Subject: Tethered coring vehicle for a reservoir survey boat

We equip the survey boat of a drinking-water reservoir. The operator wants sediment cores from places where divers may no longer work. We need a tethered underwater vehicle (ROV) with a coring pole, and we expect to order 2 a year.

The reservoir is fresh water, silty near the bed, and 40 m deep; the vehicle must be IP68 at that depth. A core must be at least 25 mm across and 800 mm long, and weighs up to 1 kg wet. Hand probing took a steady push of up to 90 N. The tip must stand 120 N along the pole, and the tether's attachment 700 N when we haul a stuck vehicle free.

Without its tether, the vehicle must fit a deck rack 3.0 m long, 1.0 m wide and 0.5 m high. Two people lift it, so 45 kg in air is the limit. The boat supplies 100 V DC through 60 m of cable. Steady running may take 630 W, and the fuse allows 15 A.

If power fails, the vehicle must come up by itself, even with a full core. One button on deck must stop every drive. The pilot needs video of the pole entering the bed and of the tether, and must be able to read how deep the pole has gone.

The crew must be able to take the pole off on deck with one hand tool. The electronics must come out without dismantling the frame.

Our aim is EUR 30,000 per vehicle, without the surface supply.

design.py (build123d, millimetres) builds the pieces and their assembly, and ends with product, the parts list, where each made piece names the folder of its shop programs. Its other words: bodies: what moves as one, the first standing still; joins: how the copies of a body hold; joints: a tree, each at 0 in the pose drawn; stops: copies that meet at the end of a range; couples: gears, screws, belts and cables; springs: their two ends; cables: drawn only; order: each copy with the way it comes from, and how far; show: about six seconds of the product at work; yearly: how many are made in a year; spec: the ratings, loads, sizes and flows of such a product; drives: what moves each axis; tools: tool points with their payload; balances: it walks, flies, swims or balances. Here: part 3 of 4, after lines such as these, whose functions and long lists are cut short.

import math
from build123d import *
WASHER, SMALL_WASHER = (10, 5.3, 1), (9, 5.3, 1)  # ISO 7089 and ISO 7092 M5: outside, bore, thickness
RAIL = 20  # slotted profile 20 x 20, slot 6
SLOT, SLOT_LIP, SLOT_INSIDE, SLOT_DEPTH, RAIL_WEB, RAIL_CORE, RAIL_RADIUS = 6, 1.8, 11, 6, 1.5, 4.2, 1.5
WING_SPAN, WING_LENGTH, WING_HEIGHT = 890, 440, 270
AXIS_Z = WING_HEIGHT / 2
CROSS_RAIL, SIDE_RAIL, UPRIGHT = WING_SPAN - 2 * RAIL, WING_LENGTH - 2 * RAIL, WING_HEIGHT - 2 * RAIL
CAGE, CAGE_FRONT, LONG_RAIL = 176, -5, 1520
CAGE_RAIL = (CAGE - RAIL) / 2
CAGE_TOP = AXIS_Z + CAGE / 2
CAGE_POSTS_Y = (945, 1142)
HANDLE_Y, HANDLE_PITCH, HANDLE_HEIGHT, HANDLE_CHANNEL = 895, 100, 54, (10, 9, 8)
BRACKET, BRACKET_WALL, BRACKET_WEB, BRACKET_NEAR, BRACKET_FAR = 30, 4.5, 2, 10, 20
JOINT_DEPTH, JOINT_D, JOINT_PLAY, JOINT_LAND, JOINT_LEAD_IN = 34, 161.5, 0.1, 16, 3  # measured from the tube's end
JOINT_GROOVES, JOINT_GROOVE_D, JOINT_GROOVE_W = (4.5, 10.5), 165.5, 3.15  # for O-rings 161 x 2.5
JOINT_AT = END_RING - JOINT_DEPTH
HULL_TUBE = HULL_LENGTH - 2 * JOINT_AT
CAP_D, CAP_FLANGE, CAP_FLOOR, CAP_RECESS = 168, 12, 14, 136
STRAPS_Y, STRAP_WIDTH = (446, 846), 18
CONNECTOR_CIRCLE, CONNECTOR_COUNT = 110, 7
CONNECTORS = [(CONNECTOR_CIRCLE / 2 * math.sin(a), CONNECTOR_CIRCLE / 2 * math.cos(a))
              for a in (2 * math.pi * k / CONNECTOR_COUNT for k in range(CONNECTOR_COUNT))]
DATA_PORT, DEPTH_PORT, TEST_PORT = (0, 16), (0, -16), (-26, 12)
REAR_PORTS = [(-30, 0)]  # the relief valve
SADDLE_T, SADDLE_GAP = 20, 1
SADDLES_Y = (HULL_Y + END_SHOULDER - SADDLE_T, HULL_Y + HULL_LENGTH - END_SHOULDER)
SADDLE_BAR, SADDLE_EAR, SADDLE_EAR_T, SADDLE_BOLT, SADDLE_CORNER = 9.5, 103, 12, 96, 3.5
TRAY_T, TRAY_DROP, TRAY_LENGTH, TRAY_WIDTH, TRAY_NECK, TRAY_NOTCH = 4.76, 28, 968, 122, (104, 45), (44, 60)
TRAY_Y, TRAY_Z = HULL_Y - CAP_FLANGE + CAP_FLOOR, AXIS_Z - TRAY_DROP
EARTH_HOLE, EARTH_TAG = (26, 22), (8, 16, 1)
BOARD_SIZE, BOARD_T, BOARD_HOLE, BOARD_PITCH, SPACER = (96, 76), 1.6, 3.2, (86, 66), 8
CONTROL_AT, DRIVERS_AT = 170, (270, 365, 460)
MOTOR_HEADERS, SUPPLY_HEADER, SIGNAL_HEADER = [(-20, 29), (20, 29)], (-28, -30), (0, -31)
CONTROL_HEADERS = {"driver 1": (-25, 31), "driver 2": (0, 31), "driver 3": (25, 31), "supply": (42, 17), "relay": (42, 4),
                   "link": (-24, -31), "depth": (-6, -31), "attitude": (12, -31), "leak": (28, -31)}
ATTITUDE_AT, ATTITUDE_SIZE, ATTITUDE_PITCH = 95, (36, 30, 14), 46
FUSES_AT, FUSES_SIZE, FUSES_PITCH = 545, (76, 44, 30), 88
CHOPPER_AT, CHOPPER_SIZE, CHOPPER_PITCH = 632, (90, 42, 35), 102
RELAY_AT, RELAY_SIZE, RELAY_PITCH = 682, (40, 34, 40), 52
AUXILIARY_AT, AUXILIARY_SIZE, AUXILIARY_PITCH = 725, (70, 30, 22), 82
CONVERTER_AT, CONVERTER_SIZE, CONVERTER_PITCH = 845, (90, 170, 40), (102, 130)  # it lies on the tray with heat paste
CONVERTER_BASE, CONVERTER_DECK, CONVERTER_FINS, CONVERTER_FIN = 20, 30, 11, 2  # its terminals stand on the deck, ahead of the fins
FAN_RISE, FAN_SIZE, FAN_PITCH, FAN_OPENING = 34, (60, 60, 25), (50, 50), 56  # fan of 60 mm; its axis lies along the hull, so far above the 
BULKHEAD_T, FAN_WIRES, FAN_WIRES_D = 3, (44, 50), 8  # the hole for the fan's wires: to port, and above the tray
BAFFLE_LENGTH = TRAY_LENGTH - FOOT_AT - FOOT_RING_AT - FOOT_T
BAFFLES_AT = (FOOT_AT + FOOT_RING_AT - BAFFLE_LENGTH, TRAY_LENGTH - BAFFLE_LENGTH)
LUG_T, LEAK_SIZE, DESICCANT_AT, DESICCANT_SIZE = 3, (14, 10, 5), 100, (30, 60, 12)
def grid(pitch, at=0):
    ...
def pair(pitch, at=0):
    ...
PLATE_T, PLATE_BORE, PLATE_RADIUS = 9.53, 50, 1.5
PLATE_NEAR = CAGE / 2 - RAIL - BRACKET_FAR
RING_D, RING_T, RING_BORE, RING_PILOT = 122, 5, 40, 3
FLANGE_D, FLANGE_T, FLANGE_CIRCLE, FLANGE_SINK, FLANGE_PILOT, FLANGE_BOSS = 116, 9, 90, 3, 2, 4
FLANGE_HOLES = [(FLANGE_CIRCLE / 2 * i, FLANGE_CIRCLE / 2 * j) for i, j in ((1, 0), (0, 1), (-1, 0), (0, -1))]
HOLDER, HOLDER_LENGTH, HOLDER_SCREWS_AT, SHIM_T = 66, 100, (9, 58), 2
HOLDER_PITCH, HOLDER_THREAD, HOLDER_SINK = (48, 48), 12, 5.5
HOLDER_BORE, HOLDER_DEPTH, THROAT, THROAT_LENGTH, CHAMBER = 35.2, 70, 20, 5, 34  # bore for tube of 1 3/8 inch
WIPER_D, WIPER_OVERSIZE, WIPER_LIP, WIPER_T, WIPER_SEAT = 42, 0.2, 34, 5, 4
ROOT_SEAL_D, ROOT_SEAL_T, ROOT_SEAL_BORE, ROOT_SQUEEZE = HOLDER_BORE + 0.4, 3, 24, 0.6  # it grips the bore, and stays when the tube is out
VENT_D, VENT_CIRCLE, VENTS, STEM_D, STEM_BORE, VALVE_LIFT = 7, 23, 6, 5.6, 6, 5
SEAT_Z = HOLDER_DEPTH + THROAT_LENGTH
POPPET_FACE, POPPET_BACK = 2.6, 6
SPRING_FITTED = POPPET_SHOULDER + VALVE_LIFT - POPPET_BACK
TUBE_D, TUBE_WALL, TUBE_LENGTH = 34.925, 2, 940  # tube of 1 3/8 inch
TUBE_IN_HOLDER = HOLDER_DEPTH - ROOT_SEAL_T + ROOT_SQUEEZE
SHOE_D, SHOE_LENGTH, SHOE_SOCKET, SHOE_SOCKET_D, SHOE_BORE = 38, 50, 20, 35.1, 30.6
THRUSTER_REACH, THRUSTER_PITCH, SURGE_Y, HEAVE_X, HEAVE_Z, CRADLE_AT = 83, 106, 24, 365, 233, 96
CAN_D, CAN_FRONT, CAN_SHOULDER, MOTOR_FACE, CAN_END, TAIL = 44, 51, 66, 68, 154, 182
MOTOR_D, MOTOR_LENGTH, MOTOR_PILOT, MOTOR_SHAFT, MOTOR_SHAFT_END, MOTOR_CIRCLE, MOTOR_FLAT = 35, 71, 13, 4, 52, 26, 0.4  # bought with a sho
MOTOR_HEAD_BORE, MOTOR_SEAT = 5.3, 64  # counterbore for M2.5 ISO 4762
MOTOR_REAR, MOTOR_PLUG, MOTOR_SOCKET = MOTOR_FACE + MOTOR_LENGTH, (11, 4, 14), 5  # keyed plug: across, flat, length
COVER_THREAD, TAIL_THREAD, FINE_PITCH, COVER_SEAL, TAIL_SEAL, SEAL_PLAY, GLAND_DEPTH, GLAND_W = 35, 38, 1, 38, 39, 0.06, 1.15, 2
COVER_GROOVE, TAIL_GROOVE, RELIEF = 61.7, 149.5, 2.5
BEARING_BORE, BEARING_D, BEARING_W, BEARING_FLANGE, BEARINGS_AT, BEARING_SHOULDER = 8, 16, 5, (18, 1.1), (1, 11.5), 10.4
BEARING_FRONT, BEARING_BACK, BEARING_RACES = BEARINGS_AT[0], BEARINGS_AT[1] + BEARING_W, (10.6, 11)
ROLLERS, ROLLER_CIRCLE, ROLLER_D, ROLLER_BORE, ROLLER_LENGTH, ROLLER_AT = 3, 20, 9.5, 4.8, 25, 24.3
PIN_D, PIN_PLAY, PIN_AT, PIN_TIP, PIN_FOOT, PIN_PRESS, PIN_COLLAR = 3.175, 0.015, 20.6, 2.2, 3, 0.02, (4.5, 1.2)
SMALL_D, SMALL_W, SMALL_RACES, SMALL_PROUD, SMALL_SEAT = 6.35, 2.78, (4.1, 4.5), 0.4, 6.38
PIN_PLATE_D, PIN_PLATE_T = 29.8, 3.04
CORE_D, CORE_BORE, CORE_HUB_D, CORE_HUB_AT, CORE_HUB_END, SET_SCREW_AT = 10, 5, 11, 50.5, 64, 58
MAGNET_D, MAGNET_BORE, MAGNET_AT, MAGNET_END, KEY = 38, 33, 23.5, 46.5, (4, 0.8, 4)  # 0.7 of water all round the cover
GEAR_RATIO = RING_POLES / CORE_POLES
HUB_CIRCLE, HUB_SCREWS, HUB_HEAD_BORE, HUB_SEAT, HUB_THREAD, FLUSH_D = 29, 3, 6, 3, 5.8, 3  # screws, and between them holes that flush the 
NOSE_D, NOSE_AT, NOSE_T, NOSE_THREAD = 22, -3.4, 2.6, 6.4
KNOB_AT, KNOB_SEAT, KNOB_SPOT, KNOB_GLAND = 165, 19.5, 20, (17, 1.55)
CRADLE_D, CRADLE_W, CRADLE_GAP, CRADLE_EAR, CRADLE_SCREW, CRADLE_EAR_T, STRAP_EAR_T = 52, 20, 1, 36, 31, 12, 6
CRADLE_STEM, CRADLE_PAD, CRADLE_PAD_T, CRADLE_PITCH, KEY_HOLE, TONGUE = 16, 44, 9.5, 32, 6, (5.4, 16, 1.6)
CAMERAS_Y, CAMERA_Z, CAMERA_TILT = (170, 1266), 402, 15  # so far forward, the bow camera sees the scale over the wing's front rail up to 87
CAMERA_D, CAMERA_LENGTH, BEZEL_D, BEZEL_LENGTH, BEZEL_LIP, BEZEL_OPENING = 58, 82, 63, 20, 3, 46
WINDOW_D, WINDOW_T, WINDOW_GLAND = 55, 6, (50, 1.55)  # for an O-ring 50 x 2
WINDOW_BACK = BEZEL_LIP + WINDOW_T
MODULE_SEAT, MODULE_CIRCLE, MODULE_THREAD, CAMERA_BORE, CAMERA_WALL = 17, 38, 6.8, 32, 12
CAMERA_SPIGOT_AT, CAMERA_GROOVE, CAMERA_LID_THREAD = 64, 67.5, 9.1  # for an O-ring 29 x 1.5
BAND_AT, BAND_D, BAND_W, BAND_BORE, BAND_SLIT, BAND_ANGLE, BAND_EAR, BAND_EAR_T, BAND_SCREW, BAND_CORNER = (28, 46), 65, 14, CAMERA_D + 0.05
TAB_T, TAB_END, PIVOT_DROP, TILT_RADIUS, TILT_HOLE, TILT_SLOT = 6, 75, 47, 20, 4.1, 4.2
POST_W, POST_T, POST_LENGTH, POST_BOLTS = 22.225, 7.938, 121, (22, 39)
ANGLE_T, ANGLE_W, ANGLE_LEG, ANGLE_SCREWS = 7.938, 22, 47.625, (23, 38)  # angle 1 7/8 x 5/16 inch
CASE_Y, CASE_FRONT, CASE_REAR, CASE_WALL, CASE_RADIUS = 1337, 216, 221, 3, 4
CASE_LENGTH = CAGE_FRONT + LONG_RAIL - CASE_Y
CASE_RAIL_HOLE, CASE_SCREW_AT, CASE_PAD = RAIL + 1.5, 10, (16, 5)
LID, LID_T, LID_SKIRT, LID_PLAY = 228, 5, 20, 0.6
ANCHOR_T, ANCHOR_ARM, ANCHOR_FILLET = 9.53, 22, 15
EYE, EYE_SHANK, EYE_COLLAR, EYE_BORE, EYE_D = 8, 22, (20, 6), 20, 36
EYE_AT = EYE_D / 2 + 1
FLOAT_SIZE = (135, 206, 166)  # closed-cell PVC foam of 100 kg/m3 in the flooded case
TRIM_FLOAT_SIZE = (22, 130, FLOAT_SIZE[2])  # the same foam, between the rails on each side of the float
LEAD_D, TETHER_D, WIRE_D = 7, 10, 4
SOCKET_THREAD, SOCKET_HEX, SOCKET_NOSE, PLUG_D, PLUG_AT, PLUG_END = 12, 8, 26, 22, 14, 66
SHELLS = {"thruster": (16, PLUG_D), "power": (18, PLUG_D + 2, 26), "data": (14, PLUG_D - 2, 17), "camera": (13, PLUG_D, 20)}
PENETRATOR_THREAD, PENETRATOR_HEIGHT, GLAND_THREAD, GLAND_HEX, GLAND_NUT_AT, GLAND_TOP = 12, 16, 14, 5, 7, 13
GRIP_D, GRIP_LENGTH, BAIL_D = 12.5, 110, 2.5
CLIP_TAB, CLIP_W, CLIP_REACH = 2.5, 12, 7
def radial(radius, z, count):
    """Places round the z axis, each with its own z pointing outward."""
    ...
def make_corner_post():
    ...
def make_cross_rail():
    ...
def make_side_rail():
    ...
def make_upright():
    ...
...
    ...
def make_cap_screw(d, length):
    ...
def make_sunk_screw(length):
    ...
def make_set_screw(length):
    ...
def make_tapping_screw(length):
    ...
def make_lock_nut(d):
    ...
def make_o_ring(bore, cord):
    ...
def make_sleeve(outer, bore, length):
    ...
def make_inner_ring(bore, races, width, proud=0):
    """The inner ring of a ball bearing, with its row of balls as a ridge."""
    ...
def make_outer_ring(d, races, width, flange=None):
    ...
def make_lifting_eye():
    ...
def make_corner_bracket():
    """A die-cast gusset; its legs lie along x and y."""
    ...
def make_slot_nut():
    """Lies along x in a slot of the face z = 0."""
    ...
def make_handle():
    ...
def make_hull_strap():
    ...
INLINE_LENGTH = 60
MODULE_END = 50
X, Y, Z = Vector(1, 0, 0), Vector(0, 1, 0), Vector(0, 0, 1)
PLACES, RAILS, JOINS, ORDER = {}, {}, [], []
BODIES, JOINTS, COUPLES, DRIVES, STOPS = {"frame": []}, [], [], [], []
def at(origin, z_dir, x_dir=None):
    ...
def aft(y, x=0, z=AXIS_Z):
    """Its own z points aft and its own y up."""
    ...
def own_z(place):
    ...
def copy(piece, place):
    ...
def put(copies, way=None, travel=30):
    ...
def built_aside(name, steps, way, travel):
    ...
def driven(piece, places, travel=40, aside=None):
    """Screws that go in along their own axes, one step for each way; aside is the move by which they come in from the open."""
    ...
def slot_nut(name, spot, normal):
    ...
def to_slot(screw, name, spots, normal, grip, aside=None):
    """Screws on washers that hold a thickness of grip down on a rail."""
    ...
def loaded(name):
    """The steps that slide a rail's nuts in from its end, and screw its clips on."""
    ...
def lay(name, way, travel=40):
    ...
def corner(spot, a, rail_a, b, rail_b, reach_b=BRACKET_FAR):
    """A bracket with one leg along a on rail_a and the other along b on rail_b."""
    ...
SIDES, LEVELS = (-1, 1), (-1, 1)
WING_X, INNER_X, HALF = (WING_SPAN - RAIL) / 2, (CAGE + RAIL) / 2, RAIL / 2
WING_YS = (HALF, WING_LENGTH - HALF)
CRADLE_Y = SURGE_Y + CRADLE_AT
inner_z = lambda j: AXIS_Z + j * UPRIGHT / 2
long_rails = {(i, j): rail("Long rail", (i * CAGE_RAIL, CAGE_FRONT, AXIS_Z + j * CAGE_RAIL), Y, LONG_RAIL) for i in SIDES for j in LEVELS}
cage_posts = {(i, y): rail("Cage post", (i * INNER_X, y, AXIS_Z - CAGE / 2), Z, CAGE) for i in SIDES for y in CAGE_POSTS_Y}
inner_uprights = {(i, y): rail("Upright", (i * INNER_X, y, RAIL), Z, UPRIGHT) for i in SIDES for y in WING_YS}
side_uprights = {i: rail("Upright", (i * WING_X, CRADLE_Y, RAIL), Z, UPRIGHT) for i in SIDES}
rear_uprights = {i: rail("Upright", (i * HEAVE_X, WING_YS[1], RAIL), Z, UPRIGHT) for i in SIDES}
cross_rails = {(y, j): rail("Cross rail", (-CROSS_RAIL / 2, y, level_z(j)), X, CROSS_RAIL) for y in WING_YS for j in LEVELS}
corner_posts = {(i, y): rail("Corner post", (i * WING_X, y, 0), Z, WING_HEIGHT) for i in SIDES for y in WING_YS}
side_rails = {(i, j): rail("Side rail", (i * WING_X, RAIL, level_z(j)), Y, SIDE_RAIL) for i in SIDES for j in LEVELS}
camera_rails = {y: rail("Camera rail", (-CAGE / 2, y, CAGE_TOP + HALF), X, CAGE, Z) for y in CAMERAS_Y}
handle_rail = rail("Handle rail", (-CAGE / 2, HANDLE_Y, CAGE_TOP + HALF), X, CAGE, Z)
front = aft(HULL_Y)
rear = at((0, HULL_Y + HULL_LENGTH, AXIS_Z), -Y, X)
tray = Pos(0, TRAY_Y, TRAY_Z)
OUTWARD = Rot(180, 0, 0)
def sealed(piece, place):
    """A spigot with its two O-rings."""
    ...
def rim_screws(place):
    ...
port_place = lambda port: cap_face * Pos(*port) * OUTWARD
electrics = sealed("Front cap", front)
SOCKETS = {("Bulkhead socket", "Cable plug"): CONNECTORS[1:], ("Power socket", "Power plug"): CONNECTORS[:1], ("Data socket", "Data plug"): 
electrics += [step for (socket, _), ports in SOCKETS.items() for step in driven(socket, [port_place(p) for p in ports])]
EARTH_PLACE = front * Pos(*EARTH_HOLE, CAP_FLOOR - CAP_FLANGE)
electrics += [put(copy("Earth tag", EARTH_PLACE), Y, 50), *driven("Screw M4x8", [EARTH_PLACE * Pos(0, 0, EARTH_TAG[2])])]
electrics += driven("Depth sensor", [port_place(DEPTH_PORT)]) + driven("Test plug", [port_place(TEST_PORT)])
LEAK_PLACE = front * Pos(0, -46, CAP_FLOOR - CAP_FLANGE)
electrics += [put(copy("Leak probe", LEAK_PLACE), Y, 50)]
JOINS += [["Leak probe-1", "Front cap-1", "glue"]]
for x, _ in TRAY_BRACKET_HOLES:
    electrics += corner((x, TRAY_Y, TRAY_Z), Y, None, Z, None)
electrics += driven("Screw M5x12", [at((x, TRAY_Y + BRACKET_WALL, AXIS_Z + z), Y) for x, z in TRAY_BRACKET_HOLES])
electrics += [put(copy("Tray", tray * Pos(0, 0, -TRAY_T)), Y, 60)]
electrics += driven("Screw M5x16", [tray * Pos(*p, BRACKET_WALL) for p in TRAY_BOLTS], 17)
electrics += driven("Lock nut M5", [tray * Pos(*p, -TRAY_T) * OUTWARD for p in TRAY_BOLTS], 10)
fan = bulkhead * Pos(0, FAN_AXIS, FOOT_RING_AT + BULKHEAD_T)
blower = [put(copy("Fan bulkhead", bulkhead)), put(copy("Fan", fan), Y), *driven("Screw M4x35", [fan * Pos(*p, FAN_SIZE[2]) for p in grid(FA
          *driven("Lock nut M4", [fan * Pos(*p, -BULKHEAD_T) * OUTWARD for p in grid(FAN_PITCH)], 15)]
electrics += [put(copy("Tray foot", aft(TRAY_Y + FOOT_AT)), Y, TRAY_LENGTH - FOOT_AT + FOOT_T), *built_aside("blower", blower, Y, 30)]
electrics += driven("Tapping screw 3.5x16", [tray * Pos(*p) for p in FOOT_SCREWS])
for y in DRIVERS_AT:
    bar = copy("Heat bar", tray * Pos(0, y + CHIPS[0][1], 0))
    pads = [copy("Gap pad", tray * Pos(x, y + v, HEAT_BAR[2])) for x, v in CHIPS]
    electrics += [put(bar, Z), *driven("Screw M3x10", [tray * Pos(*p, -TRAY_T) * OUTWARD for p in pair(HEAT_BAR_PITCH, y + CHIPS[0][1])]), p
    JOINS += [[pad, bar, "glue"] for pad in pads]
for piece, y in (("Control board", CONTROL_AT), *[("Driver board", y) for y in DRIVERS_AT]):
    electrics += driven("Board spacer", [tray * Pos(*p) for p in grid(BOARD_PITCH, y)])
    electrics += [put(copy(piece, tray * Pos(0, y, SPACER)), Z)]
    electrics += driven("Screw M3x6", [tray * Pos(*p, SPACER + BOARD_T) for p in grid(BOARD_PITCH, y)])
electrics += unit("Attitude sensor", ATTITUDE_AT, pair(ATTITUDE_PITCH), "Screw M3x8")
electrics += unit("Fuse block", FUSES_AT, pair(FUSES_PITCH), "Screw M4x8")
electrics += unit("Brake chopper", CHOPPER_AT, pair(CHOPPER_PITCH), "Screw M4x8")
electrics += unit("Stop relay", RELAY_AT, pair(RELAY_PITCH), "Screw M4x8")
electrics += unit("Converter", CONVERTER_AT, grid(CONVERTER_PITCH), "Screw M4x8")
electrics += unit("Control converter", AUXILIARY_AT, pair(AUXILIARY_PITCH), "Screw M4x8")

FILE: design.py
for i in SIDES:
    baffles = [copy("Side baffle", tray * at((i * TRAY_WIDTH / 2, y + BAFFLE_LENGTH / 2, -TRAY_T / 2), Y, i * X)) for y in BAFFLES_AT]
    electrics += [put(baffles, i * X)]
    JOINS += [[baffle, "Tray-1", "clamp"] for baffle in baffles]
electrics += [put(copy("Desiccant", tray * Pos(0, DESICCANT_AT, -TRAY_T) * OUTWARD), -Z)]  # it is changed with the tray drawn out a hand's length
JOINS += [["Desiccant-1", "Tray-1", "glue"]]

closure = sealed("Rear cap", rear)
closure += driven("Relief valve", [rear * Pos(*REAR_PORTS[0], -CAP_FLANGE) * OUTWARD])

ORDER += [put(copy("Hull tube", front * Pos(0, 0, JOINT_AT))), *[put(copy("Hull strap", aft(y)), Y, HULL_TUBE + RAIL) for y in STRAPS_Y]]
JOINS += [[f"Hull strap-{k}", "Hull tube-1", "clamp"] for k in (1, 2)]
for name, end in (("front ring", front), ("rear ring", rear)):
    joint_seals = [put(copy("Joint O-ring", end * Pos(0, 0, JOINT_AT + z + JOINT_GROOVE_W / 2)), own_z(end), JOINT_DEPTH) for z in JOINT_GROOVES]
    ORDER += built_aside(name, [put(copy("Hull end ring", end)), *joint_seals], -own_z(end), JOINT_DEPTH + 10)
ORDER += built_aside("closure", closure, Y, 50) + rim_screws(rear)

# ---------------------------------------------------------------- cage and wing
saddle_screws = []
for y, ring in zip(SADDLES_Y, ("Hull end ring-1", "Hull end ring-2")):
    for j in LEVELS:
        saddle = copy("Hull saddle", at((0, y, AXIS_Z), Y, -j * X))
        ORDER += [put(saddle, j * Z, CAGE / 2)]
        JOINS += [[saddle, ring, "clamp"]]
        for i in SIDES:
            saddle_screws += to_slot("Screw M5x16", long_rails[i, j], [Vector(i * CAGE_RAIL, y + SADDLE_T / 2, AXIS_Z + j * CAGE / 2)], j * Z, SADDLE_BAR)
    ORDER += driven("Screw M4x25", [place * SADDLE_EAR_HOLES[1] for place in PLACES["Hull saddle"][-2:]])

crossings = [step for (i, y), name in {**inner_uprights, **cage_posts}.items() for j in LEVELS
             for step in corner((i * CAGE / 2, y + HALF, AXIS_Z + j * CAGE_RAIL), Y, long_rails[i, j], i * X, name, HALF)]
inner_corners = [step for (i, y), name in inner_uprights.items() for j in LEVELS
                 for step in corner((i * (INNER_X + HALF), y, inner_z(j)), i * X, cross_rails[y, j], -j * Z, name)]
post_corners = [step for (i, y), name in corner_posts.items() for j in LEVELS
                for step in corner((i * CROSS_RAIL / 2, y, inner_z(j)), -i * X, cross_rails[y, j], -j * Z, name)]
side_corners = [step for (i, y), name in corner_posts.items() for j in LEVELS for way in [1 if y == WING_YS[0] else -1]
                for step in corner((i * WING_X, y + way * HALF, inner_z(j)), way * Y, side_rails[i, j], -j * Z, name)]
thruster_corners = [step for i in SIDES for j in LEVELS for step in
                    corner((i * WING_X, CRADLE_Y - HALF, inner_z(j)), -Y, side_rails[i, j], -j * Z, side_uprights[i]) +
                    corner((i * (HEAVE_X - HALF), WING_YS[1], inner_z(j)), -i * X, cross_rails[WING_YS[1], j], -j * Z, rear_uprights[i])]


def through_rail(screw, faces):
    """Screws on small washers, sunk to the floor of a slot from these places on the rails' faces."""
    return [step for piece, rise in (("Small washer M5", 0), (screw, SMALL_WASHER[2])) for step in driven(piece, [face * Pos(0, 0, rise - SLOT_DEPTH) for face in faces])]


top_spots = [(i, y) for y in (*CAMERAS_Y, HANDLE_Y) for i in SIDES]
for i, y in top_spots:
    slot_nut(long_rails[i, 1], (i * CAGE_RAIL, y, CAGE_TOP), Z)
top_screws = through_rail("Screw M5x20", [Pos(i * CAGE_RAIL, y, CAGE_TOP + RAIL) for i, y in top_spots])
handle = [put(copy("Handle", Pos(0, HANDLE_Y, CAGE_TOP + RAIL)), Z), *through_rail("Screw M5x25", [at((x, HANDLE_Y, CAGE_TOP), -Z) for x, _ in pair(HANDLE_PITCH)])]


# ---------------------------------------------------------------- thrusters
MOTOR_VOLTS, MOTOR_AMPS, MOTOR_TORQUE, MOTOR_PEAK, MOTOR_RPM, GEAR_EFFICIENCY = 24, 3.7, 0.1, 0.16, 7000, 0.9
THRUSTERS = {}


def thruster(name, mouth, axis, foot, knob, lug, propeller, cradle, upright):
    """The motor turns the magnet core, the core three rollers, and the rollers the ring in the propeller."""
    place = at(mouth, axis, foot)
    tail, nozzle = at(mouth, axis, knob), at(mouth, axis, lug)
    on = lambda piece, z=0, x=0, y=0: copy(piece, place * Pos(x, y, z))
    can, cover, plate = on("Motor can"), on("Sealed cover"), on("Pin plate", PIN_AT)
    pins = [on("Roller pin", 0, *p) for p in PIN_HOLES]
    rollers = [on("Magnet roller", ROLLER_AT, *p) for p in PIN_HOLES]
    stator, rotor, shaft, core = on("Motor stator"), on("Motor rotor"), on("Core shaft"), on("Magnet core", CORE_HUB_AT - ROLLER_LENGTH)
    set_screw = copy("Set screw M3x3", place * radial(MOTOR_SHAFT / 2 - MOTOR_FLAT + 3, SET_SCREW_AT, 1)[0])
    blades, carrier, ring, duct = on(propeller), on("Bearing carrier"), on("Magnet ring", MAGNET_AT), copy("Duct", nozzle)
    bearings = [[copy(piece, place * end) for piece in ("Bearing inner ring", "Bearing outer ring")] for end in (Pos(0, 0, BEARING_FRONT), Pos(0, 0, BEARING_BACK) * OUTWARD)]
    small = lambda *spot: [on("Small inner ring", *spot), on("Small outer ring", *spot)]
    roller_bearings = [[small(z, *p) for z in (ROLLER_AT, ROLLER_AT + ROLLER_LENGTH - SMALL_W)] for p in PIN_HOLES]
    tip_bearing = small(PIN_AT + (PIN_PLATE_T - SMALL_W) / 2)
    hub_screws = driven("Screw M3x8", [place * Pos(*p, HUB_SEAT) * OUTWARD for p in HUB_HOLES], 15)
    port, gland, plug = tail * radial(KNOB_SEAT, KNOB_AT, 1)[0], place * Pos(0, 0, TAIL), on("Motor plug")

    steps = [put(can), put(on("Cover O-ring", COVER_GROOVE + GLAND_W / 2), -axis), put(pins, -axis, 20)]
    steps += built_aside(name + " motor", [put([stator, rotor]), put(shaft, -axis), put(set_screw, foot, 10), put(core, -axis, 40)], axis, CAN_END)
    steps += driven("Screw M2.5x8", [place * Pos(*p, MOTOR_SEAT) * OUTWARD for p in MOTOR_HOLES], 60)
    for k, (roller, (fore, back)) in enumerate(zip(rollers, roller_bearings), 1):
        steps += built_aside(f"{name} roller {k}", [put(roller), put(fore, -axis, 10), put(back, axis, 10)], -axis, 40)
    steps += [*built_aside(name + " plate", [put(plate), put(tip_bearing, -axis, 10)], -axis, 10), put(cover, -axis, 60)]
    steps += built_aside(name + " rotor", [put(carrier), put(ring, axis, 40), put(bearings[1], axis, 40), put(on("Stub spacer"), -axis, 20),
                                           put(bearings[0], -axis, 10), put(blades, -axis, 50), *hub_screws], -axis, 50)
    steps += [put(on("Nose disc"), -axis, 10), *driven("Sunk screw M3x10", [place * Pos(0, 0, NOSE_AT) * OUTWARD], 15)]
    steps += [put(duct, axis, CAN_END), *driven("Tapping screw 3.5x16", [nozzle * COLLAR_SCREW_PLACE], 20)]
    # The lead is threaded through nut, gland and cap, and plugged on to the motor; the cap is screwed on round the loose lead, and the nut grips it last
    steps += [put(plug, axis), *built_aside(name + " tail", [put(copy("Tail cap", tail)), put(on("Tail O-ring", TAIL_GROOVE + GLAND_W / 2), -axis),
                                                             *driven("Penetrator", [gland], 15)], axis, 30), *driven("Penetrator nut", [gland], 15)]
    steps += [put(copy("Port O-ring", port * Pos(0, 0, -KNOB_GLAND[1] / 2)), knob, 10), put(copy("Port knob", port), knob, 15)]
    JOINS.extend([*[[pin, other, "press"] for pin in pins for other in (can, plate)], [plug, stator, "press"], [duct, can, "clamp"],
                  [core, shaft, "glue"], [ring, carrier, "glue"], [bearings[1][1], carrier, "glue"], [tip_bearing[1], plate, "glue"],
                  *[[outer, roller, "glue"] for roller, ends in zip(rollers, roller_bearings) for _, outer in ends]])

    BODIES[name] = [blades, carrier, ring, *[outer for _, outer in bearings], *hub_screws[0]["put"]]
    BODIES[name + " motor"] = [rotor, shaft, core, set_screw, tip_bearing[0]]
    hinge = lambda body, spot: JOINTS.append({"name": body, "type": "hinge", "on": "frame", "moves": body, "at": list((place * Pos(*spot)).position), "axis": list(axis)})
    hinge(name, (0, 0, (BEARING_FRONT + BEARING_BACK) / 2))
    hinge(name + " motor", (0, 0, MOTOR_FACE))
    for k, (roller, p) in enumerate(zip(rollers, PIN_HOLES), 1):
        BODIES[f"{name} roller {k}"] = [roller, *[outer for _, outer in roller_bearings[k - 1]]]
        hinge(f"{name} roller {k}", (*p, ROLLER_AT + ROLLER_LENGTH / 2))
    mesh = lambda follows, drive, ratio, *between: COUPLES.append({"follows": follows, "drive": drive, "ratio": ratio, "between": list(between), "unit": True})
    mesh(name + " roller 1", name, GEAR_RATIO, rollers[0], ring)
    mesh(name + " motor", name + " roller 1", -1, core, rollers[0])
    for k, roller in enumerate(rollers[1:], 2):
        mesh(f"{name} roller {k}", name + " motor", -1, roller, core)
    DRIVES.append({"joint": name, "by": [stator, rotor], "rated": round(MOTOR_TORQUE * GEAR_RATIO * GEAR_EFFICIENCY, 3),
                   "peak": round(MOTOR_PEAK * GEAR_RATIO * GEAR_EFFICIENCY, 2), "speed": round(6 * MOTOR_RPM / GEAR_RATIO, -2), "brake": False})
    THRUSTERS[name] = place

    seat = place * Pos(0, 0, CRADLE_AT)
    base, strap = copy(cradle, seat), copy("Cradle strap", seat * Rot(0, 0, 180))
    spots = [seat.position + foot * THRUSTER_REACH + Z * z for z, _ in pair(CRADLE_PITCH)]
    JOINS.extend([[base, can, "clamp"], [strap, can, "clamp"]])
    return [put(base, -foot, 20), *to_slot("Screw M5x16", upright, spots, -foot, CRADLE_PAD_T, foot.cross(Z) * 2 * RAIL),
            *built_aside(name + " thruster", steps, -foot, 50), put(strap, -foot),
            *driven("Tapping screw 3.5x16", [seat * Pos(-CRADLE_GAP / 2 - STRAP_EAR_T, y, 0) * Rot(0, -90, 0) for y in (-CRADLE_SCREW, CRADLE_SCREW)], 60)]


SURGE_X, HEAVE_Y = CROSS_RAIL / 2 - THRUSTER_REACH, WING_LENGTH - RAIL - THRUSTER_REACH
HANDS = {1: "Right propeller", -1: "Left propeller"}
SIDE_NAMES, LEVEL_NAMES = {-1: "starboard", 1: "port"}, {-1: "lower", 1: "upper"}
heave_steps = [step for i in SIDES for step in
               thruster(f"{SIDE_NAMES[i]} heave", (i * HEAVE_X, HEAVE_Y, HEAVE_Z), -Z, Y, i * X, X, HANDS[i], "Heave cradle", rear_uprights[i])]
surge_steps = [step for i in SIDES for j in LEVELS for step in
               thruster(f"{SIDE_NAMES[i]} {LEVEL_NAMES[j]}", (i * SURGE_X, SURGE_Y, AXIS_Z + j * THRUSTER_PITCH / 2), Y, i * X, -Z, Z, HANDS[i * j], "Surge cradle", side_uprights[i])]

# ---------------------------------------------------------------- corer
PLATE_Y = CAGE_FRONT - PLATE_T
RING_Y = PLATE_Y - RING_T
FLANGE_Y = RING_Y - FLANGE_T
HOLDER_Y = FLANGE_Y - SHIM_T - HOLDER_LENGTH
TUBE_Y = HOLDER_Y + TUBE_IN_HOLDER - TUBE_LENGTH
TIP_Y = TUBE_Y + SHOE_SOCKET - SHOE_LENGTH
VALVE_Y = HOLDER_Y + SEAT_Z
SHOE_TURN = 135

bow_corners = [steps for i in SIDES for steps in
               (corner((i * (CAGE / 2 - RAIL), CAGE_FRONT, AXIS_Z + CAGE_RAIL), Y, long_rails[i, 1], -i * X, None),
                corner((i * CAGE_RAIL, CAGE_FRONT, AXIS_Z - CAGE / 2 + RAIL), Y, long_rails[i, -1], Z, None))]
plate_bolts = [p for i in SIDES for p in ((i * PLATE_NEAR, AXIS_Z + CAGE_RAIL), (i * CAGE_RAIL, AXIS_Z - PLATE_NEAR))]
plate_steps = [put(copy("Bow plate", aft(PLATE_Y))), *[bracket for bracket, _ in bow_corners],
               *driven("Screw M5x22", [at((x, PLATE_Y, z), -Y) for x, z in plate_bolts]),
               *[step for x, z in plate_bolts for step in
                 driven("Lock nut M5", [at((x, CAGE_FRONT + BRACKET_WALL, z), Y)], 10, (Y + (-math.copysign(1, x) * X if z > AXIS_Z else Z)) * BRACKET)]]
bow = built_aside("bow", plate_steps, -Y, 2 * BRACKET)
bow += [{**screw, "path": [*screw["path"], list(way * CAGE)]} for (_, screw), way in zip(bow_corners, (Z, -X, Z, X))]
*tube_screws, key_screw = [aft(HOLDER_Y) * p for z in HOLDER_SCREWS_AT for p in radial(HOLDER / 2, z, 4)]
holder = [put(copy("Tube holder", aft(HOLDER_Y))), put(copy("Root seal", aft(HOLDER_Y + HOLDER_DEPTH - ROOT_SEAL_T)), -Y, HOLDER_LENGTH),
          put(copy("Tube wiper", aft(HOLDER_Y + WIPER_SEAT - WIPER_T)), -Y),
          *built_aside("poppet", [put(copy("Valve poppet", aft(VALVE_Y))), put(copy("Valve O-ring", aft(VALVE_Y + POPPET_FACE / 2)), -Y, 10)], Y, 40),
          put(copy("Valve spring", aft(VALVE_Y + POPPET_BACK)), Y, 40),
          put(copy("Holder shim", aft(FLANGE_Y - SHIM_T)), Y),
          put(copy("Tube flange", aft(FLANGE_Y)), Y),
          *driven("Screw M5x16", [aft(RING_Y - HOLDER_SINK) * Pos(*p) for p in grid(HOLDER_PITCH)])]
corer = [put(copy("Flange ring", aft(RING_Y)), -Y), *built_aside("holder", holder, -Y, 30),
         *driven("Screw M5x20", [aft(FLANGE_Y + FLANGE_SINK) * Pos(*p) * OUTWARD for p in FLANGE_HOLES]), *driven("Tube screw", [key_screw], 25),
         *built_aside("core tube", [put(copy("Core tube", aft(TUBE_Y))), put(copy("Auger shoe", aft(TIP_Y) * Rot(0, 0, SHOE_TURN)), -Y)], -Y, HOLDER_LENGTH),
         *driven("Tube screw", tube_screws, 25)]
JOINS += [["Tube wiper-1", "Tube holder-1", "press"], ["Root seal-1", "Tube holder-1", "press"]]
JOINS += [["Auger shoe-1", "Core tube-1", "solder"]]  # the shoe is silver-brazed with a torch before the tube is painted
BODIES["poppet"] = ["Valve poppet-1", "Valve O-ring-1"]
JOINTS += [{"name": "core valve", "type": "slide", "on": "frame", "moves": "poppet", "at": [0, FLANGE_Y, AXIS_Z], "axis": [0, 1, 0], "range": [0, VALVE_LIFT], "holds_by": "load"}]
SPRINGS = [{"copy": "Valve spring-1", "from": ["poppet", [0, VALVE_Y + POPPET_BACK, AXIS_Z]], "to": ["frame", [0, VALVE_Y + POPPET_BACK + SPRING_FITTED, AXIS_Z]]}]
STOPS += [{"joint": "core valve", "at": 0, "between": ["Valve O-ring-1", "Tube holder-1"]},
          {"joint": "core valve", "at": VALVE_LIFT, "between": ["Valve poppet-1", "Tube flange-1"]}]

# ---------------------------------------------------------------- cameras
CAMERA_PLACES = {}


def camera(name, y, band_at, back):
    """A camera on its post; back is the way that its connector points."""
    place = at(Vector(0, y, CAMERA_Z) - back * band_at, back, X)
    collar = at((0, y + BAND_W / 2, CAMERA_Z), -Y, X)
    floor, post_x = CAGE_TOP + RAIL, -TAB_T / 2 - POST_T
    post, band, housing = copy("Camera post", at((post_x, y, floor), X, Z)), copy("Camera band", collar), copy("Camera housing", place)
    head = [put(housing), put(copy("Camera module", place), -back, 50), *driven("Screw M3x8", [place * Pos(*p, MODULE_SEAT - 2) * OUTWARD for p in MODULE_HOLES]),
            put(copy("Window O-ring", place * Pos(0, 0, WINDOW_BACK + WINDOW_GLAND[1] / 2)), -back, 10), put(copy("Camera window", place), -back, 10),
            put(copy("Camera bezel", place), -back, 30), put(band, back, CAMERA_LENGTH), *driven("Screw M4x16", [collar * BAND_SCREW_PLACE], 20)]
    socket = place * Pos(0, 0, CAMERA_LENGTH)
    closing = [put(copy("Camera lid", place)), put(copy("Lid O-ring", place * Pos(0, 0, CAMERA_GROOVE + GLAND_W / 2)), -back, 10), *driven("Camera socket", [socket])]
    fixing = driven("Screw M4x16", [socket * Pos(*p) for p in CAMERA_LID_HOLES], 20) + driven("Camera plug", [socket])
    tilting = [Vector(0, y, CAMERA_Z - drop) for drop in (PIVOT_DROP, PIVOT_DROP + TILT_RADIUS)]
    bolts = driven("Screw M4x20", [at(p + post_x * X, -X) for p in tilting]) + driven("Lock nut M4", [at(p + TAB_T / 2 * X, X) for p in tilting], 10)
    BODIES[name] = [c for step in head + closing + fixing + bolts for c in step["put"]]
    head += built_aside(name + " lid", closing, back, 30) + fixing
    JOINS.append([band, housing, "clamp"])
    JOINTS.append({"name": name + " tilt", "type": "hinge", "on": "frame", "moves": name, "at": list(tilting[0]), "axis": [1, 0, 0],
                   "range": [-CAMERA_TILT, CAMERA_TILT], "holds_by": [band, post]})
    STOPS.extend({"joint": name + " tilt", "at": i * CAMERA_TILT, "between": [bolts[0]["put"][1], post]} for i in SIDES)
    CAMERA_PLACES[name] = place
    spots = [Vector(x - TAB_T / 2, y, floor) for x in ANGLE_SCREWS]
    return [put(copy("Post angle", Pos(-TAB_T / 2, y, floor)), Z), *to_slot("Screw M5x14", camera_rails[y], spots, Z, ANGLE_T), put(post, -X),
            *driven("Screw M4x25", [at((post_x, y, floor + z), -X) for z in POST_BOLTS]),
            *driven("Lock nut M4", [at((ANGLE_T - TAB_T / 2, y, floor + z), X) for z in POST_BOLTS], 10), *built_aside(name, head, X, 40), *bolts]


camera_steps = camera("bow camera", CAMERAS_Y[0], BAND_AT[0], Y) + camera("stern camera", CAMERAS_Y[1], BAND_AT[1], -Y)

# ---------------------------------------------------------------- stern, clips and plugs
lid = aft(CASE_Y + CASE_LENGTH)
anchor = lid * Pos(0, 0, LID_T)
trim_floats = [copy("Trim float", aft(CASE_Y + CASE_WALL, x)) for x, _ in pair(FLOAT_SIZE[0] + TRIM_FLOAT_SIZE[0])]
stern = [put(copy("Stern case", aft(CASE_Y)), Y, CASE_LENGTH + 20), put(copy("Float", aft(CASE_Y + CASE_WALL)), Y, CASE_LENGTH + 20),
         put(trim_floats, Y, CASE_LENGTH + 20), put(copy("Stern lid", lid), Y),
         *built_aside("anchor", [put(copy("Tether anchor", anchor)), *driven("Lifting eye", [anchor * Pos(0, 0, ANCHOR_T)]), *driven("Lock nut M8", [anchor * OUTWARD], 20)], Y, 30),
         *driven("Screw M5x25", [anchor * Pos(*p, ANCHOR_T) for p in RAIL_GRID]),
         *driven("Tapping screw 3.5x13", [lid * place * radial(LID / 2, -CASE_SCREW_AT, 1)[0] for place in CASE_PADS], 20)]


def clip(piece, d, name, place):
    """Screws a P-clip to a rail, and gives the middle of its eye."""
    slot_nut(name, place.position, own_z(place))
    RAILS[name]["clips"].extend([put(copy(piece, place), own_z(place), 20), *driven("Screw M5x8", [place * Pos(0, 0, CLIP_TAB)], 20)])
    return tuple((place * Pos(CLIP_REACH + d / 2, 0, d / 2 + 1)).position)


# The clamps close tighter than their cables and keep the leads' drag off the plugs
TETHER_CLIPS_Y, DATA_CLIPS_Y, CAMERA_CLIP_Y, CLIP_GRIP = (690, 1000, 1030), (560, 1010), 1195, 0.3
tether_eyes = [clip("Tether clip", TETHER_D - CLIP_GRIP, long_rails[-1, 1], Pos(-CAGE_RAIL, y, CAGE_TOP)) for y in TETHER_CLIPS_Y]
data_eyes = [clip("Lead clip", LEAD_D - CLIP_GRIP, long_rails[-1, 1], at((-CAGE_RAIL, y, CAGE_TOP - RAIL), -Z, -X)) for y in DATA_CLIPS_Y]
camera_eye = clip("Lead clip", LEAD_D - CLIP_GRIP, long_rails[1, 1], Pos(CAGE_RAIL, CAMERA_CLIP_Y, CAGE_TOP))
INLINE_X = 82
inline = Vector(clip("Connector clip", SHELLS["camera"][2], handle_rail, at((INLINE_X, HANDLE_Y + HALF, CAGE_TOP + HALF), Y, Z)))
stern += [put(copy("Inline connector", at(inline - X * INLINE_LENGTH / 2, X)), X, INLINE_LENGTH)]
JOINS += [["Connector clip-1", "Inline connector-1", "clamp"], ["Float-1", "Stern case-1", "glue"], *[[slab, "Float-1", "glue"] for slab in trim_floats]]
plugs = [step for (_, plug), ports in SOCKETS.items() for step in driven(plug, [port_place(p) for p in ports], 20)]

ORDER += [step for (i, _), name in long_rails.items() for step in lay(name, i * X)] + saddle_screws
ORDER += [step for (i, _), name in {**inner_uprights, **cage_posts}.items() for step in lay(name, i * X)] + crossings
ORDER += [step for name in camera_rails.values() for step in lay(name, Z)] + built_aside("handle", loaded(handle_rail) + handle, Z, 40) + top_screws
ORDER += [step for (_, j), name in cross_rails.items() for step in lay(name, j * Z)] + inner_corners
ORDER += [step for (i, _), name in corner_posts.items() for step in lay(name, i * X)] + post_corners
ORDER += [step for (i, _), name in side_rails.items() for step in lay(name, i * X)] + side_corners
ORDER += [step for i in SIDES for step in lay(side_uprights[i], i * X) + lay(rear_uprights[i], Y)] + thruster_corners
ORDER += heave_steps + surge_steps + camera_steps + stern
# The tray goes in last, through the bow, and comes out the same way with the frame left standing: two M6 rods in the cap,
# through a bar across the ends of the long rails, draw it off its seals.
ORDER += built_aside("electrics", electrics, -Y, TRAY_Y + TRAY_LENGTH + RAIL) + rim_screws(front) + plugs + bow + corer

# Electrics:
#   100 V DC 15 A: surface supply with its fuse, earth-leakage trip and stop contactor > power tether (3 x 2.5 mm2, 60 m, 0.83 ohm)
#     > top socket (20 A) > both converters. Rated running draws 6.3 A; with all six bridges at their limit it is 11.4 A, and 90 V arrive.
#     The third core earths the hull at a tag on the front cap.
#   24 V 22 A (39 A peak): converter (42 A) > stop relay (50 A) > fuse block > three driver boards, 13 A peak each, by 15 A fuses and 30 A plugs.
#     The relay's auxiliary contact enables the converter, whose soft start then charges the drivers' capacitors.
#     The brake chopper hangs on the fuse block, behind the relay, and holds the rail at 26.5 V while motors brake (up to 23 A).
#   24 V 0.4 A: control converter > 2 A fuse in the fuse block > fan, and control board, whose regulator gives 5 V 0.2 A for the
#     controller and the sensors. This rail shares only its return with the motors'. The fan has a red and a black wire;
#     every other supply is one cable with both its cores.
#   Each driver board has two H-bridges (3.7 A rated, limited to 6.5 A); each feeds one motor by a two-core wire, a socket and a lead.
#     Board 1: the upper thrusters; board 2: the lower ones; board 3: the heave thrusters. They have no brakes or encoders.
#     A bridge (0.08 ohm hot) loses 1.6 W rated and 4.3 W at its limit; vias, a gap pad and a bar lead that into the tray at about 9 K/W.
#   Data tether: RS-485 and the loop of the surface stop button > middle socket > control board. The relay's coil is fed
#     through that loop and switched by the controller, so the button or a lost link cuts all six drives.
#   Depth sensor, attitude sensor and leak probe: one wire each to the control board.
#     No lead fits another's header there: supply JST VH 2, leak probe XH 2, relay XH 3, depth XH 4, attitude PH 4, link XH 5, drivers XH 8.
#   12 V 0.3 A: each camera has its own lead for supply and video, which ends in a plug beside the stern case.
CABLES = []


def cable(d, points, finish="black rubber", first="frame"):
    """A cable through points (x, y, z) or ((x, y, z), direction); without a direction it runs smoothly on."""
    spots = [Vector(p[0] if len(p) == 2 else p) for p in points]
    through = []
    for k, p in enumerate(points):
        way = Vector(p[1]) if len(p) == 2 else (spots[k] - spots[k - 1]).normalized() + (spots[k + 1] - spots[k]).normalized()
        through.append([first if k == 0 else "frame", [round(v, 2) for v in spots[k]], [round(v, 3) for v in way.normalized()]])
    CABLES.append({"d": d, "finish": finish, "through": through})


def socket_end(port, z):
    """A point on the axis of one of the front cap's ports, z out from its face."""
    return tuple((port_place(port) * Pos(0, 0, z)).position)


def header(board, spot):
    return (spot[0], TRAY_Y + board + spot[1], TRAY_Z + SPACER + BOARD_T)


def on_unit(y, size, dx, dy=0):
    return (dx, TRAY_Y + y + dy, TRAY_Z + size[2])


def on_deck(dx):
    """One of the converter's terminals."""
    return (dx, TRAY_Y + CONVERTER_AT - (CONVERTER_SIZE[1] - CONVERTER_DECK) / 2 - 2, TRAY_Z + CONVERTER_BASE)


def arch(a, b, height, finish, d=WIRE_D):
    """A wire that rises from one terminal and comes down on another."""
    a, b = Vector(a), Vector(b)
    way = Vector(b.X - a.X, b.Y - a.Y, 0)
    bend = min(way.length / 2, 6 * d)
    top = lambda p: (p.X, p.Y, TRAY_Z + height)
    way = way.normalized()
    crest = [(top(a + way * bend), way)] + ([(top(b - way * bend), way)] if bend == 6 * d else [])
    cable(d, [(tuple(a), Z), *crest, (tuple(b), -Z)], finish)


def from_cap(start, lane, end, height, finish, d=WIRE_D):
    """A wire from the inside of the front cap, along the hull above the boards, down on to its terminal."""
    cable(d, [(start, Y), *lane, ((end[0], end[1] - 6 * d, TRAY_Z + height), Y), (end, -Z)], finish)

LEAD_WAYS = {"upper": [(72, 102, 170), (122, 96, 165), (182, 112, 157), (228, 142, 153), (268, 200, 165), (286, 238, 178)],
             "lower": [(52, 100, 85), (90, 91, 77), (126, 91, 54), (180, 102, 32), (233, 132, 29), (272, 196, 50), (286, 238, 72)],
             "heave": [(82, 100, 134), (126, 106, 143), (170, 134, 126), (212, 182, 92), (262, 256, 40), (305, 305, 13)]}
LEAD_PORTS = {"upper": 1, "heave": 2, "lower": 3}
for i in SIDES:
    for board, kind in zip(DRIVERS_AT, ("upper", "lower", "heave")):
        place, port = THRUSTERS[f"{SIDE_NAMES[i]} {kind}"], CONNECTORS[-i * LEAD_PORTS[kind]]
        axis, inboard = own_z(place), -i * X if kind != "heave" else Vector(-i, -0.4, 0).normalized()
        terminal, gland = ((place * Pos(0, 0, z)).position for z in (MOTOR_REAR + MOTOR_PLUG[2], TAIL + PENETRATOR_HEIGHT))
        cable(LEAD_D, [(socket_end(port, PLUG_END), -Y), *[(i * x, y, z) for x, y, z in LEAD_WAYS[kind]],
                       (tuple(gland + (axis + inboard) * 27), -inboard), (tuple(gland), -axis), (tuple(terminal), -axis)])
        inside = socket_end(port, -SOCKET_THREAD)
        lane = [((i * 10, TRAY_Y + 42, TRAY_Z - 4), Y + Z), ((i * 8, TRAY_Y + 95, TRAY_Z + 42), Y + Z / 4)] if kind == "lower" else [((inside[0], TRAY_Y + 40, inside[2]), Y)]
        from_cap(inside, lane, header(board, MOTOR_HEADERS[i > 0]), 44 + 6 * LEAD_PORTS[kind], "white rubber")

from_cap(socket_end(CONNECTORS[0], -SOCKET_THREAD), [((0, TRAY_Y + CHOPPER_AT, AXIS_Z + CONNECTOR_CIRCLE / 2), Y)], on_deck(0), 80, "red rubber", 6)
from_cap(socket_end(DATA_PORT, -SOCKET_THREAD), [], header(CONTROL_AT, CONTROL_HEADERS["link"]), 38, "blue rubber")
from_cap(socket_end(DEPTH_PORT, -SOCKET_THREAD), [((0, TRAY_Y + 20, AXIS_Z + DEPTH_PORT[1]), Y), ((0, TRAY_Y + 75, TRAY_Z + 28), Y)], header(CONTROL_AT, CONTROL_HEADERS["depth"]), 30, "grey rubber", 2.5)
from_cap(tuple((LEAK_PLACE * Pos(0, 0, LEAK_SIZE[2])).position), [((0, TRAY_Y + 36, TRAY_Z), Y + Z), ((12, TRAY_Y + 80, TRAY_Z + 26), Y)], header(CONTROL_AT, CONTROL_HEADERS["leak"]), 28, "grey rubber", 2)
arch(on_unit(ATTITUDE_AT, ATTITUDE_SIZE, 12), header(CONTROL_AT, CONTROL_HEADERS["attitude"]), 34, "grey rubber", 2.5)
arch(on_deck(-20), on_unit(RELAY_AT, RELAY_SIZE, -10, 8), 66, "red rubber", 7)
arch(on_unit(RELAY_AT, RELAY_SIZE, -10, -8), on_unit(FUSES_AT, FUSES_SIZE, 14, -4), 64, "red rubber", 7)
arch(on_unit(FUSES_AT, FUSES_SIZE, -28, 10), on_unit(CHOPPER_AT, CHOPPER_SIZE, -34, 8), 58, "red rubber", 6)
arch(on_unit(RELAY_AT, RELAY_SIZE, 12, 10), on_deck(12), 54, "yellow rubber", 2.5)
arch(on_deck(30), on_unit(AUXILIARY_AT, AUXILIARY_SIZE, 30, 6), 40, "red rubber", 3)
arch(on_unit(AUXILIARY_AT, AUXILIARY_SIZE, 26, -6), on_unit(FUSES_AT, FUSES_SIZE, 24, 14), 58, "red rubber", 3)
earth_from, earth_to = Vector(socket_end(CONNECTORS[0], -SOCKET_THREAD)) - 4 * X, (EARTH_PLACE * Pos(0, EARTH_TAG[1] - EARTH_TAG[0], EARTH_TAG[2])).position
cable(3, [(tuple(earth_from), Y), (tuple((earth_from + earth_to) / 2 + 20 * Y), earth_to - earth_from), (tuple(earth_to), -Y)], "green rubber")
arch(on_unit(FUSES_AT, FUSES_SIZE, 32, -14), header(CONTROL_AT, CONTROL_HEADERS["supply"]), 52, "red rubber", 3)
for dy, dz, finish in ((6, 2, "red rubber"), (16, -2, "black rubber")):
    x, z = FAN_WIRES[0], TRAY_Z + FAN_WIRES[1] + dz
    cable(2.5, [(on_unit(FUSES_AT, FUSES_SIZE, 34, dy), Z), ((x, TRAY_Y + FUSES_AT + dy + 20, z), Y), ((x, fan.position.Y + 3, z), Y),
                ((FAN_SIZE[0] / 2, fan.position.Y + 17, z), -X)], finish)
arch(header(CONTROL_AT, CONTROL_HEADERS["relay"]), on_unit(RELAY_AT, RELAY_SIZE, 12), 68, "yellow rubber", 3)
for k, board in enumerate(DRIVERS_AT):
    arch(on_unit(FUSES_AT, FUSES_SIZE, -30 + 14 * k, -14), header(board, SUPPLY_HEADER), 70 - 6 * k, "red rubber", 5)
    arch(header(CONTROL_AT, CONTROL_HEADERS[f"driver {k + 1}"]), header(board, SIGNAL_HEADER), 32 + 5 * k, "grey rubber", 3)

# The power tether has an aramid braid and runs unbroken to the surface; a cable grip on it hangs from the stern eye, which takes the whole
# pull of lifting or freeing the vehicle. Its 60 m are drawn short, up to the supply's plug
# The data tether and the cameras' leads end in plugs on the floor; their surface lines are lashed to the power tether beyond the grip.
# Nothing swivels, so the vehicle never winds that bundle up: it twists the tube to and fro while it pushes or pulls. The controller counts the
# roll from the attitude sensor, reverses the heave thrusters half a turn to either side, and ends each core at the roll at which it began.
FLOOR_PLUGS = {"power": ("Surface plug", "power", (-130, 1832), (-1, 1, 0)), "data": ("Data connector", "data", (345, 1330), (0.5, 1, 0)),
               "stern camera": ("Inline connector", "camera", (140, 1385), (0, 1, 0)), "bow camera": ("Inline connector", "camera", (166, 1400), (0, 1, 0))}
floor_end = {}
for name, (piece, service, spot, way) in FLOOR_PLUGS.items():
    floor_end[name] = ((*spot, SHELLS[service][2] / 2), way)
    ORDER.append(put(copy(piece, at(*floor_end[name], Z)), Z))
grip = at((0, 1702, GRIP_D / 2), floor_end["power"][1], Z)
ORDER.append(put(copy("Cable grip", grip), Z))


def eye(spot):
    return [(tuple(Vector(spot) + Y * way * CLIP_W), Y) for way in (-1, 1)]


cable(TETHER_D, [(socket_end(CONNECTORS[0], PLUG_END), -Y), ((-18, 96, 222), Z - X / 3), (-38, 106, 282), (-50, 160, 324), (-58, 255, 336), (-66, 373, 312), (-70, 499, 272), (-68, 610, 238),
                 *eye(tether_eyes[0]), (-70, 790, 240), ((-76, HANDLE_Y, 256), Y), *eye(tether_eyes[1]), *eye(tether_eyes[2]), (-74, 1141, 252), (-70, 1232, 282), (-58, 1346, 312), (-30, 1479, 332),
                 (0, 1583, 320), (30, 1670, 270), (50, 1698, 200), (55, 1675, 120), (50, 1662, 62), (30, 1674, 18),
                 *[(tuple((grip * Pos(0, 0, z)).position), own_z(grip)) for z in (0, GRIP_LENGTH)], floor_end["power"]])
bail_ends = [tuple((grip * Pos(0, side * GRIP_D / 2, 0)).position) for side in SIDES]
bail_eye = (anchor * Pos(0, 0, ANCHOR_T + EYE_AT + EYE_BORE / 2 - 2 * BAIL_D)).position
cable(BAIL_D, [(bail_ends[0], Z - 2 * Y - X), tuple(bail_eye + Vector(-14, 20, -12)), (tuple(bail_eye), X), tuple(bail_eye + Vector(14, 20, -12)), (bail_ends[1], 2 * Y - Z)], "stainless steel")
cable(LEAD_D, [(socket_end(DATA_PORT, PLUG_END), -Y), ((-34, 100, 156), -X), (-78, 128, 176), ((-96, 220, 188), Y), ((-97, 340, 188), Y), ((-94, 398, 188), Y), ((-80, 430, 191), Y), *eye(data_eyes[0]),
               ((-79, CAGE_POSTS_Y[0], 192), Y), *eye(data_eyes[1]), (-100, 1068, 199), (-118, 1112, 222), (-98, 1152, 274), (-55, 1188, 325), (-10, 1213, 341), (45, 1232, 329), (100, 1232, 283), (140, 1234, 217),
               (180, 1242, 146), (255, 1250, 66), (316, 1284, 16), floor_end["data"]])
bow_camera, stern_camera = CAMERA_PLACES["bow camera"], CAMERA_PLACES["stern camera"]
for name, place in CAMERA_PLACES.items():
    cable(WIRE_D / 2, [(tuple((place * Pos(0, 0, z)).position), own_z(place)) for z in (MODULE_END, CAMERA_LENGTH - SOCKET_THREAD)], "grey rubber", name)
    CABLES[-1]["through"][1][0] = name
cable(LEAD_D, [(tuple((bow_camera * Pos(0, 0, CAMERA_LENGTH + PLUG_END)).position), Y), ((0, 525, CAMERA_Z), Y), (2, 554, 388), (6, 576, 356), (13, 597, 316),
               (25, 628, 266), (38, 674, 226), (48, 730, 212), (42, 790, 218), (22, 840, 236), ((10, 880, 254), Y), (tuple(inline - X * INLINE_LENGTH / 2), X)], first="bow camera")
cable(LEAD_D, [(tuple(inline + X * INLINE_LENGTH / 2), X), ((142, 950, 238), Y), (118, 1010, 241), (106, 1094, 250), (110, 1167, 246), (135, 1212, 208), (158, 1268, 136), (168, 1335, 50), floor_end["bow camera"]])
cable(LEAD_D, [(tuple((stern_camera * Pos(0, 0, CAMERA_LENGTH + PLUG_END)).position), -Y), (4, 1120, 378), (20, 1112, 331), (45, 1128, 284), (76, 1156, 243), *eye(camera_eye), (110, 1236, 206), (132, 1266, 146), (140, 1322, 58),
               floor_end["stern camera"]], first="stern camera")

SCREW_WAY = {f"{SIDE_NAMES[i]} {LEVEL_NAMES[j]}": i * j for i in SIDES for j in LEVELS}


def running(surge, starboard, port):
    """Turns of the propellers so far: surge toward the bow, the others toward the keel. Opposite hands turn opposite ways."""
    return {**{name: -360 * surge * way for name, way in SCREW_WAY.items()}, "starboard heave": -360 * starboard, "port heave": 360 * port}


SHOW = [{"move": {"bow camera tilt": CAMERA_TILT, "stern camera tilt": -CAMERA_TILT}, "seconds": 0.8},  # aim the cameras
        {"move": running(2, 2, 2), "seconds": 1.6, "steady": True},  # swim to the site
        {"move": {**running(3, 4, 0), "core valve": VALVE_LIFT}, "seconds": 1.1, "steady": True},  # push the tube in, and twist it one way
        {"move": running(4, 2, 2), "seconds": 1.1, "steady": True},  # push on, and twist it back
        {"move": {**running(3, 3, 1), "core valve": 0}, "seconds": 0.8, "steady": True},  # the valve shuts on the core; pull and twist
        {"move": running(2, 2, 2), "seconds": 0.8, "steady": True}]  # pull on, and twist back

if __name__ == "__main__":
    copies = lambda piece, shape: [place * shape for place in PLACES[piece]]
    assembly = Compound(children=[
        *copies("Long rail", make_long_rail()),  # Long rail
        *copies("Cage post", make_cage_post()),  # Cage post
        *copies("Upright", make_upright()),  # Upright
        *copies("Cross rail", make_cross_rail()),  # Cross rail
        *copies("Corner post", make_corner_post()),  # Corner post
        *copies("Side rail", make_side_rail()),  # Side rail
        *copies("Camera rail", make_camera_rail()),  # Camera rail
        *copies("Handle rail", make_handle_rail()),  # Handle rail
        *copies("Hull saddle", make_hull_saddle()),  # Hull saddle
        *copies("Hull tube", make_hull_tube()),  # Hull tube
        *copies("Hull end ring", make_hull_end_ring()),  # Hull end ring
        *copies("Front cap", make_front_cap()),  # Front cap
        *copies("Rear cap", make_rear_cap()),  # Rear cap
        *copies("Tray", make_tray()),  # Tray
        *copies("Tray foot", make_tray_foot()),  # Tray foot
        *copies("Fan bulkhead", make_fan_bulkhead()),  # Fan bulkhead
        *copies("Heat bar", make_heat_bar()),  # Heat bar
        *copies("Driver board", make_driver_board()),  # Driver board
        *copies("Control board", make_control_board()),  # Control board
        *copies("Bow plate", make_bow_plate()),  # Bow plate
        *copies("Flange ring", make_flange_ring()),  # Flange ring
        *copies("Tube flange", make_tube_flange()),  # Tube flange
        *copies("Holder shim", make_holder_shim()),  # Holder shim
        *copies("Tube holder", make_tube_holder()),  # Tube holder
        *copies("Root seal", make_root_seal()),  # Root seal
        *copies("Valve poppet", make_valve_poppet()),  # Valve poppet
        *copies("Valve spring", make_valve_spring()),  # Valve spring
        *copies("Tube screw", make_tube_screw()),  # Tube screw
        *copies("Core tube", make_core_tube()),  # Core tube
        *copies("Auger shoe", make_auger_shoe()),  # Auger shoe
        *copies("Motor can", make_motor_can()),  # Motor can
        *copies("Sealed cover", make_sealed_cover()),  # Sealed cover
        *copies("Tail cap", make_tail_cap()),  # Tail cap
        *copies("Port knob", make_port_knob()),  # Port knob
        *copies("Core shaft", make_core_shaft()),  # Core shaft
        *copies("Pin plate", make_pin_plate()),  # Pin plate
        *copies("Roller pin", make_roller_pin()),  # Roller pin
        *copies("Bearing carrier", make_bearing_carrier()),  # Bearing carrier
        *copies("Stub spacer", make_stub_spacer()),  # Stub spacer
        *copies("Nose disc", make_nose_disc()),  # Nose disc
        *copies("Right propeller", make_right_propeller()),  # Right propeller
        *copies("Left propeller", make_left_propeller()),  # Left propeller
        *copies("Duct", make_duct()),  # Duct
        *copies("Surge cradle", make_surge_cradle()),  # Surge cradle
        *copies("Heave cradle", make_heave_cradle()),  # Heave cradle
        *copies("Cradle strap", make_cradle_strap()),  # Cradle strap
        *copies("Camera housing", make_camera_housing()),  # Camera housing
        *copies("Camera lid", make_camera_lid()),  # Camera lid
        *copies("Camera bezel", make_camera_bezel()),  # Camera bezel
        *copies("Camera window", make_camera_window()),  # Camera window
        *copies("Camera band", make_camera_band()),  # Camera band
        *copies("Camera post", make_camera_post()),  # Camera post
        *copies("Post angle", make_post_angle()),  # Post angle
        *copies("Stern case", make_stern_case()),  # Stern case
        *copies("Stern lid", make_stern_lid()),  # Stern lid
        *copies("Tether anchor", make_tether_anchor()),  # Tether anchor
        *copies("Float", make_float()),  # Float
        *copies("Trim float", make_trim_float()),  # Trim float
        *copies("Screw M2.5x8", make_cap_screw(2.5, 8)),  # Screw M2.5x8
        *copies("Screw M3x6", make_cap_screw(3, 6)),  # Screw M3x6
        *copies("Screw M3x8", make_cap_screw(3, 8)),  # Screw M3x8
        *copies("Screw M3x10", make_cap_screw(3, 10)),  # Screw M3x10
        *copies("Screw M4x8", make_cap_screw(4, 8)),  # Screw M4x8
        *copies("Screw M4x10", make_cap_screw(4, 10)),  # Screw M4x10
        *copies("Screw M4x16", make_cap_screw(4, 16)),  # Screw M4x16
        *copies("Screw M4x20", make_cap_screw(4, 20)),  # Screw M4x20
        *copies("Screw M4x25", make_cap_screw(4, 25)),  # Screw M4x25
        *copies("Screw M4x35", make_cap_screw(4, 35)),  # Screw M4x35
        *copies("Screw M5x8", make_cap_screw(5, 8)),  # Screw M5x8
        *copies("Screw M5x10", make_cap_screw(5, 10)),  # Screw M5x10
        *copies("Screw M5x12", make_cap_screw(5, 12)),  # Screw M5x12
        *copies("Screw M5x14", make_cap_screw(5, 14)),  # Screw M5x14
        *copies("Screw M5x16", make_cap_screw(5, 16)),  # Screw M5x16
        *copies("Screw M5x20", make_cap_screw(5, 20)),  # Screw M5x20
        *copies("Screw M5x22", make_cap_screw(5, 22)),  # Screw M5x22
        *copies("Screw M5x25", make_cap_screw(5, 25)),  # Screw M5x25
        *copies("Tapping screw 3.5x13", make_tapping_screw(13)),  # Tapping screw 3.5x13
        *copies("Tapping screw 3.5x16", make_tapping_screw(16)),  # Tapping screw 3.5x16
        *copies("Sunk screw M3x10", make_sunk_screw(10)),  # Sunk screw M3x10
        *copies("Set screw M3x3", make_set_screw(3)),  # Set screw M3x3
        *copies("Lock nut M4", make_lock_nut(4)),  # Lock nut M4
        *copies("Lock nut M5", make_lock_nut(5)),  # Lock nut M5
        *copies("Lock nut M8", make_lock_nut(EYE)),  # Lock nut M8
        *copies("Lifting eye", make_lifting_eye()),  # Lifting eye
        *copies("Cable grip", make_sleeve(GRIP_D, TETHER_D, GRIP_LENGTH)),  # Cable grip
        *copies("Washer M5", make_sleeve(*WASHER)),  # Washer M5
        *copies("Small washer M5", make_sleeve(*SMALL_WASHER)),  # Small washer M5
        *copies("Slot nut", make_slot_nut()),  # Slot nut
        *copies("Corner bracket", make_corner_bracket()),  # Corner bracket
        *copies("Handle", make_handle()),  # Handle
        *copies("Hull strap", make_hull_strap()),  # Hull strap
        *copies("Hull O-ring", make_o_ring(152, 3.5)),  # Hull O-ring
        *copies("Joint O-ring", make_o_ring(161, 2.5)),  # Joint O-ring
        *copies("Cover O-ring", make_o_ring(35, 1.5)),  # Cover O-ring
        *copies("Tail O-ring", make_o_ring(36, 1.5)),  # Tail O-ring
        *copies("Port O-ring", make_o_ring(12, 2)),  # Port O-ring
        *copies("Window O-ring", make_o_ring(50, 2)),  # Window O-ring
        *copies("Lid O-ring", make_o_ring(29, 1.5)),  # Lid O-ring
        *copies("Valve O-ring", make_o_ring(18, 3)),  # Valve O-ring
        *copies("Tube wiper", make_sleeve(WIPER_D + WIPER_OVERSIZE, WIPER_LIP, WIPER_T)),  # Tube wiper
        *copies("Bearing inner ring", make_inner_ring(BEARING_BORE, BEARING_RACES, BEARING_W)),  # Bearing inner ring
        *copies("Bearing outer ring", make_outer_ring(BEARING_D, BEARING_RACES, BEARING_W, BEARING_FLANGE)),  # Bearing outer ring
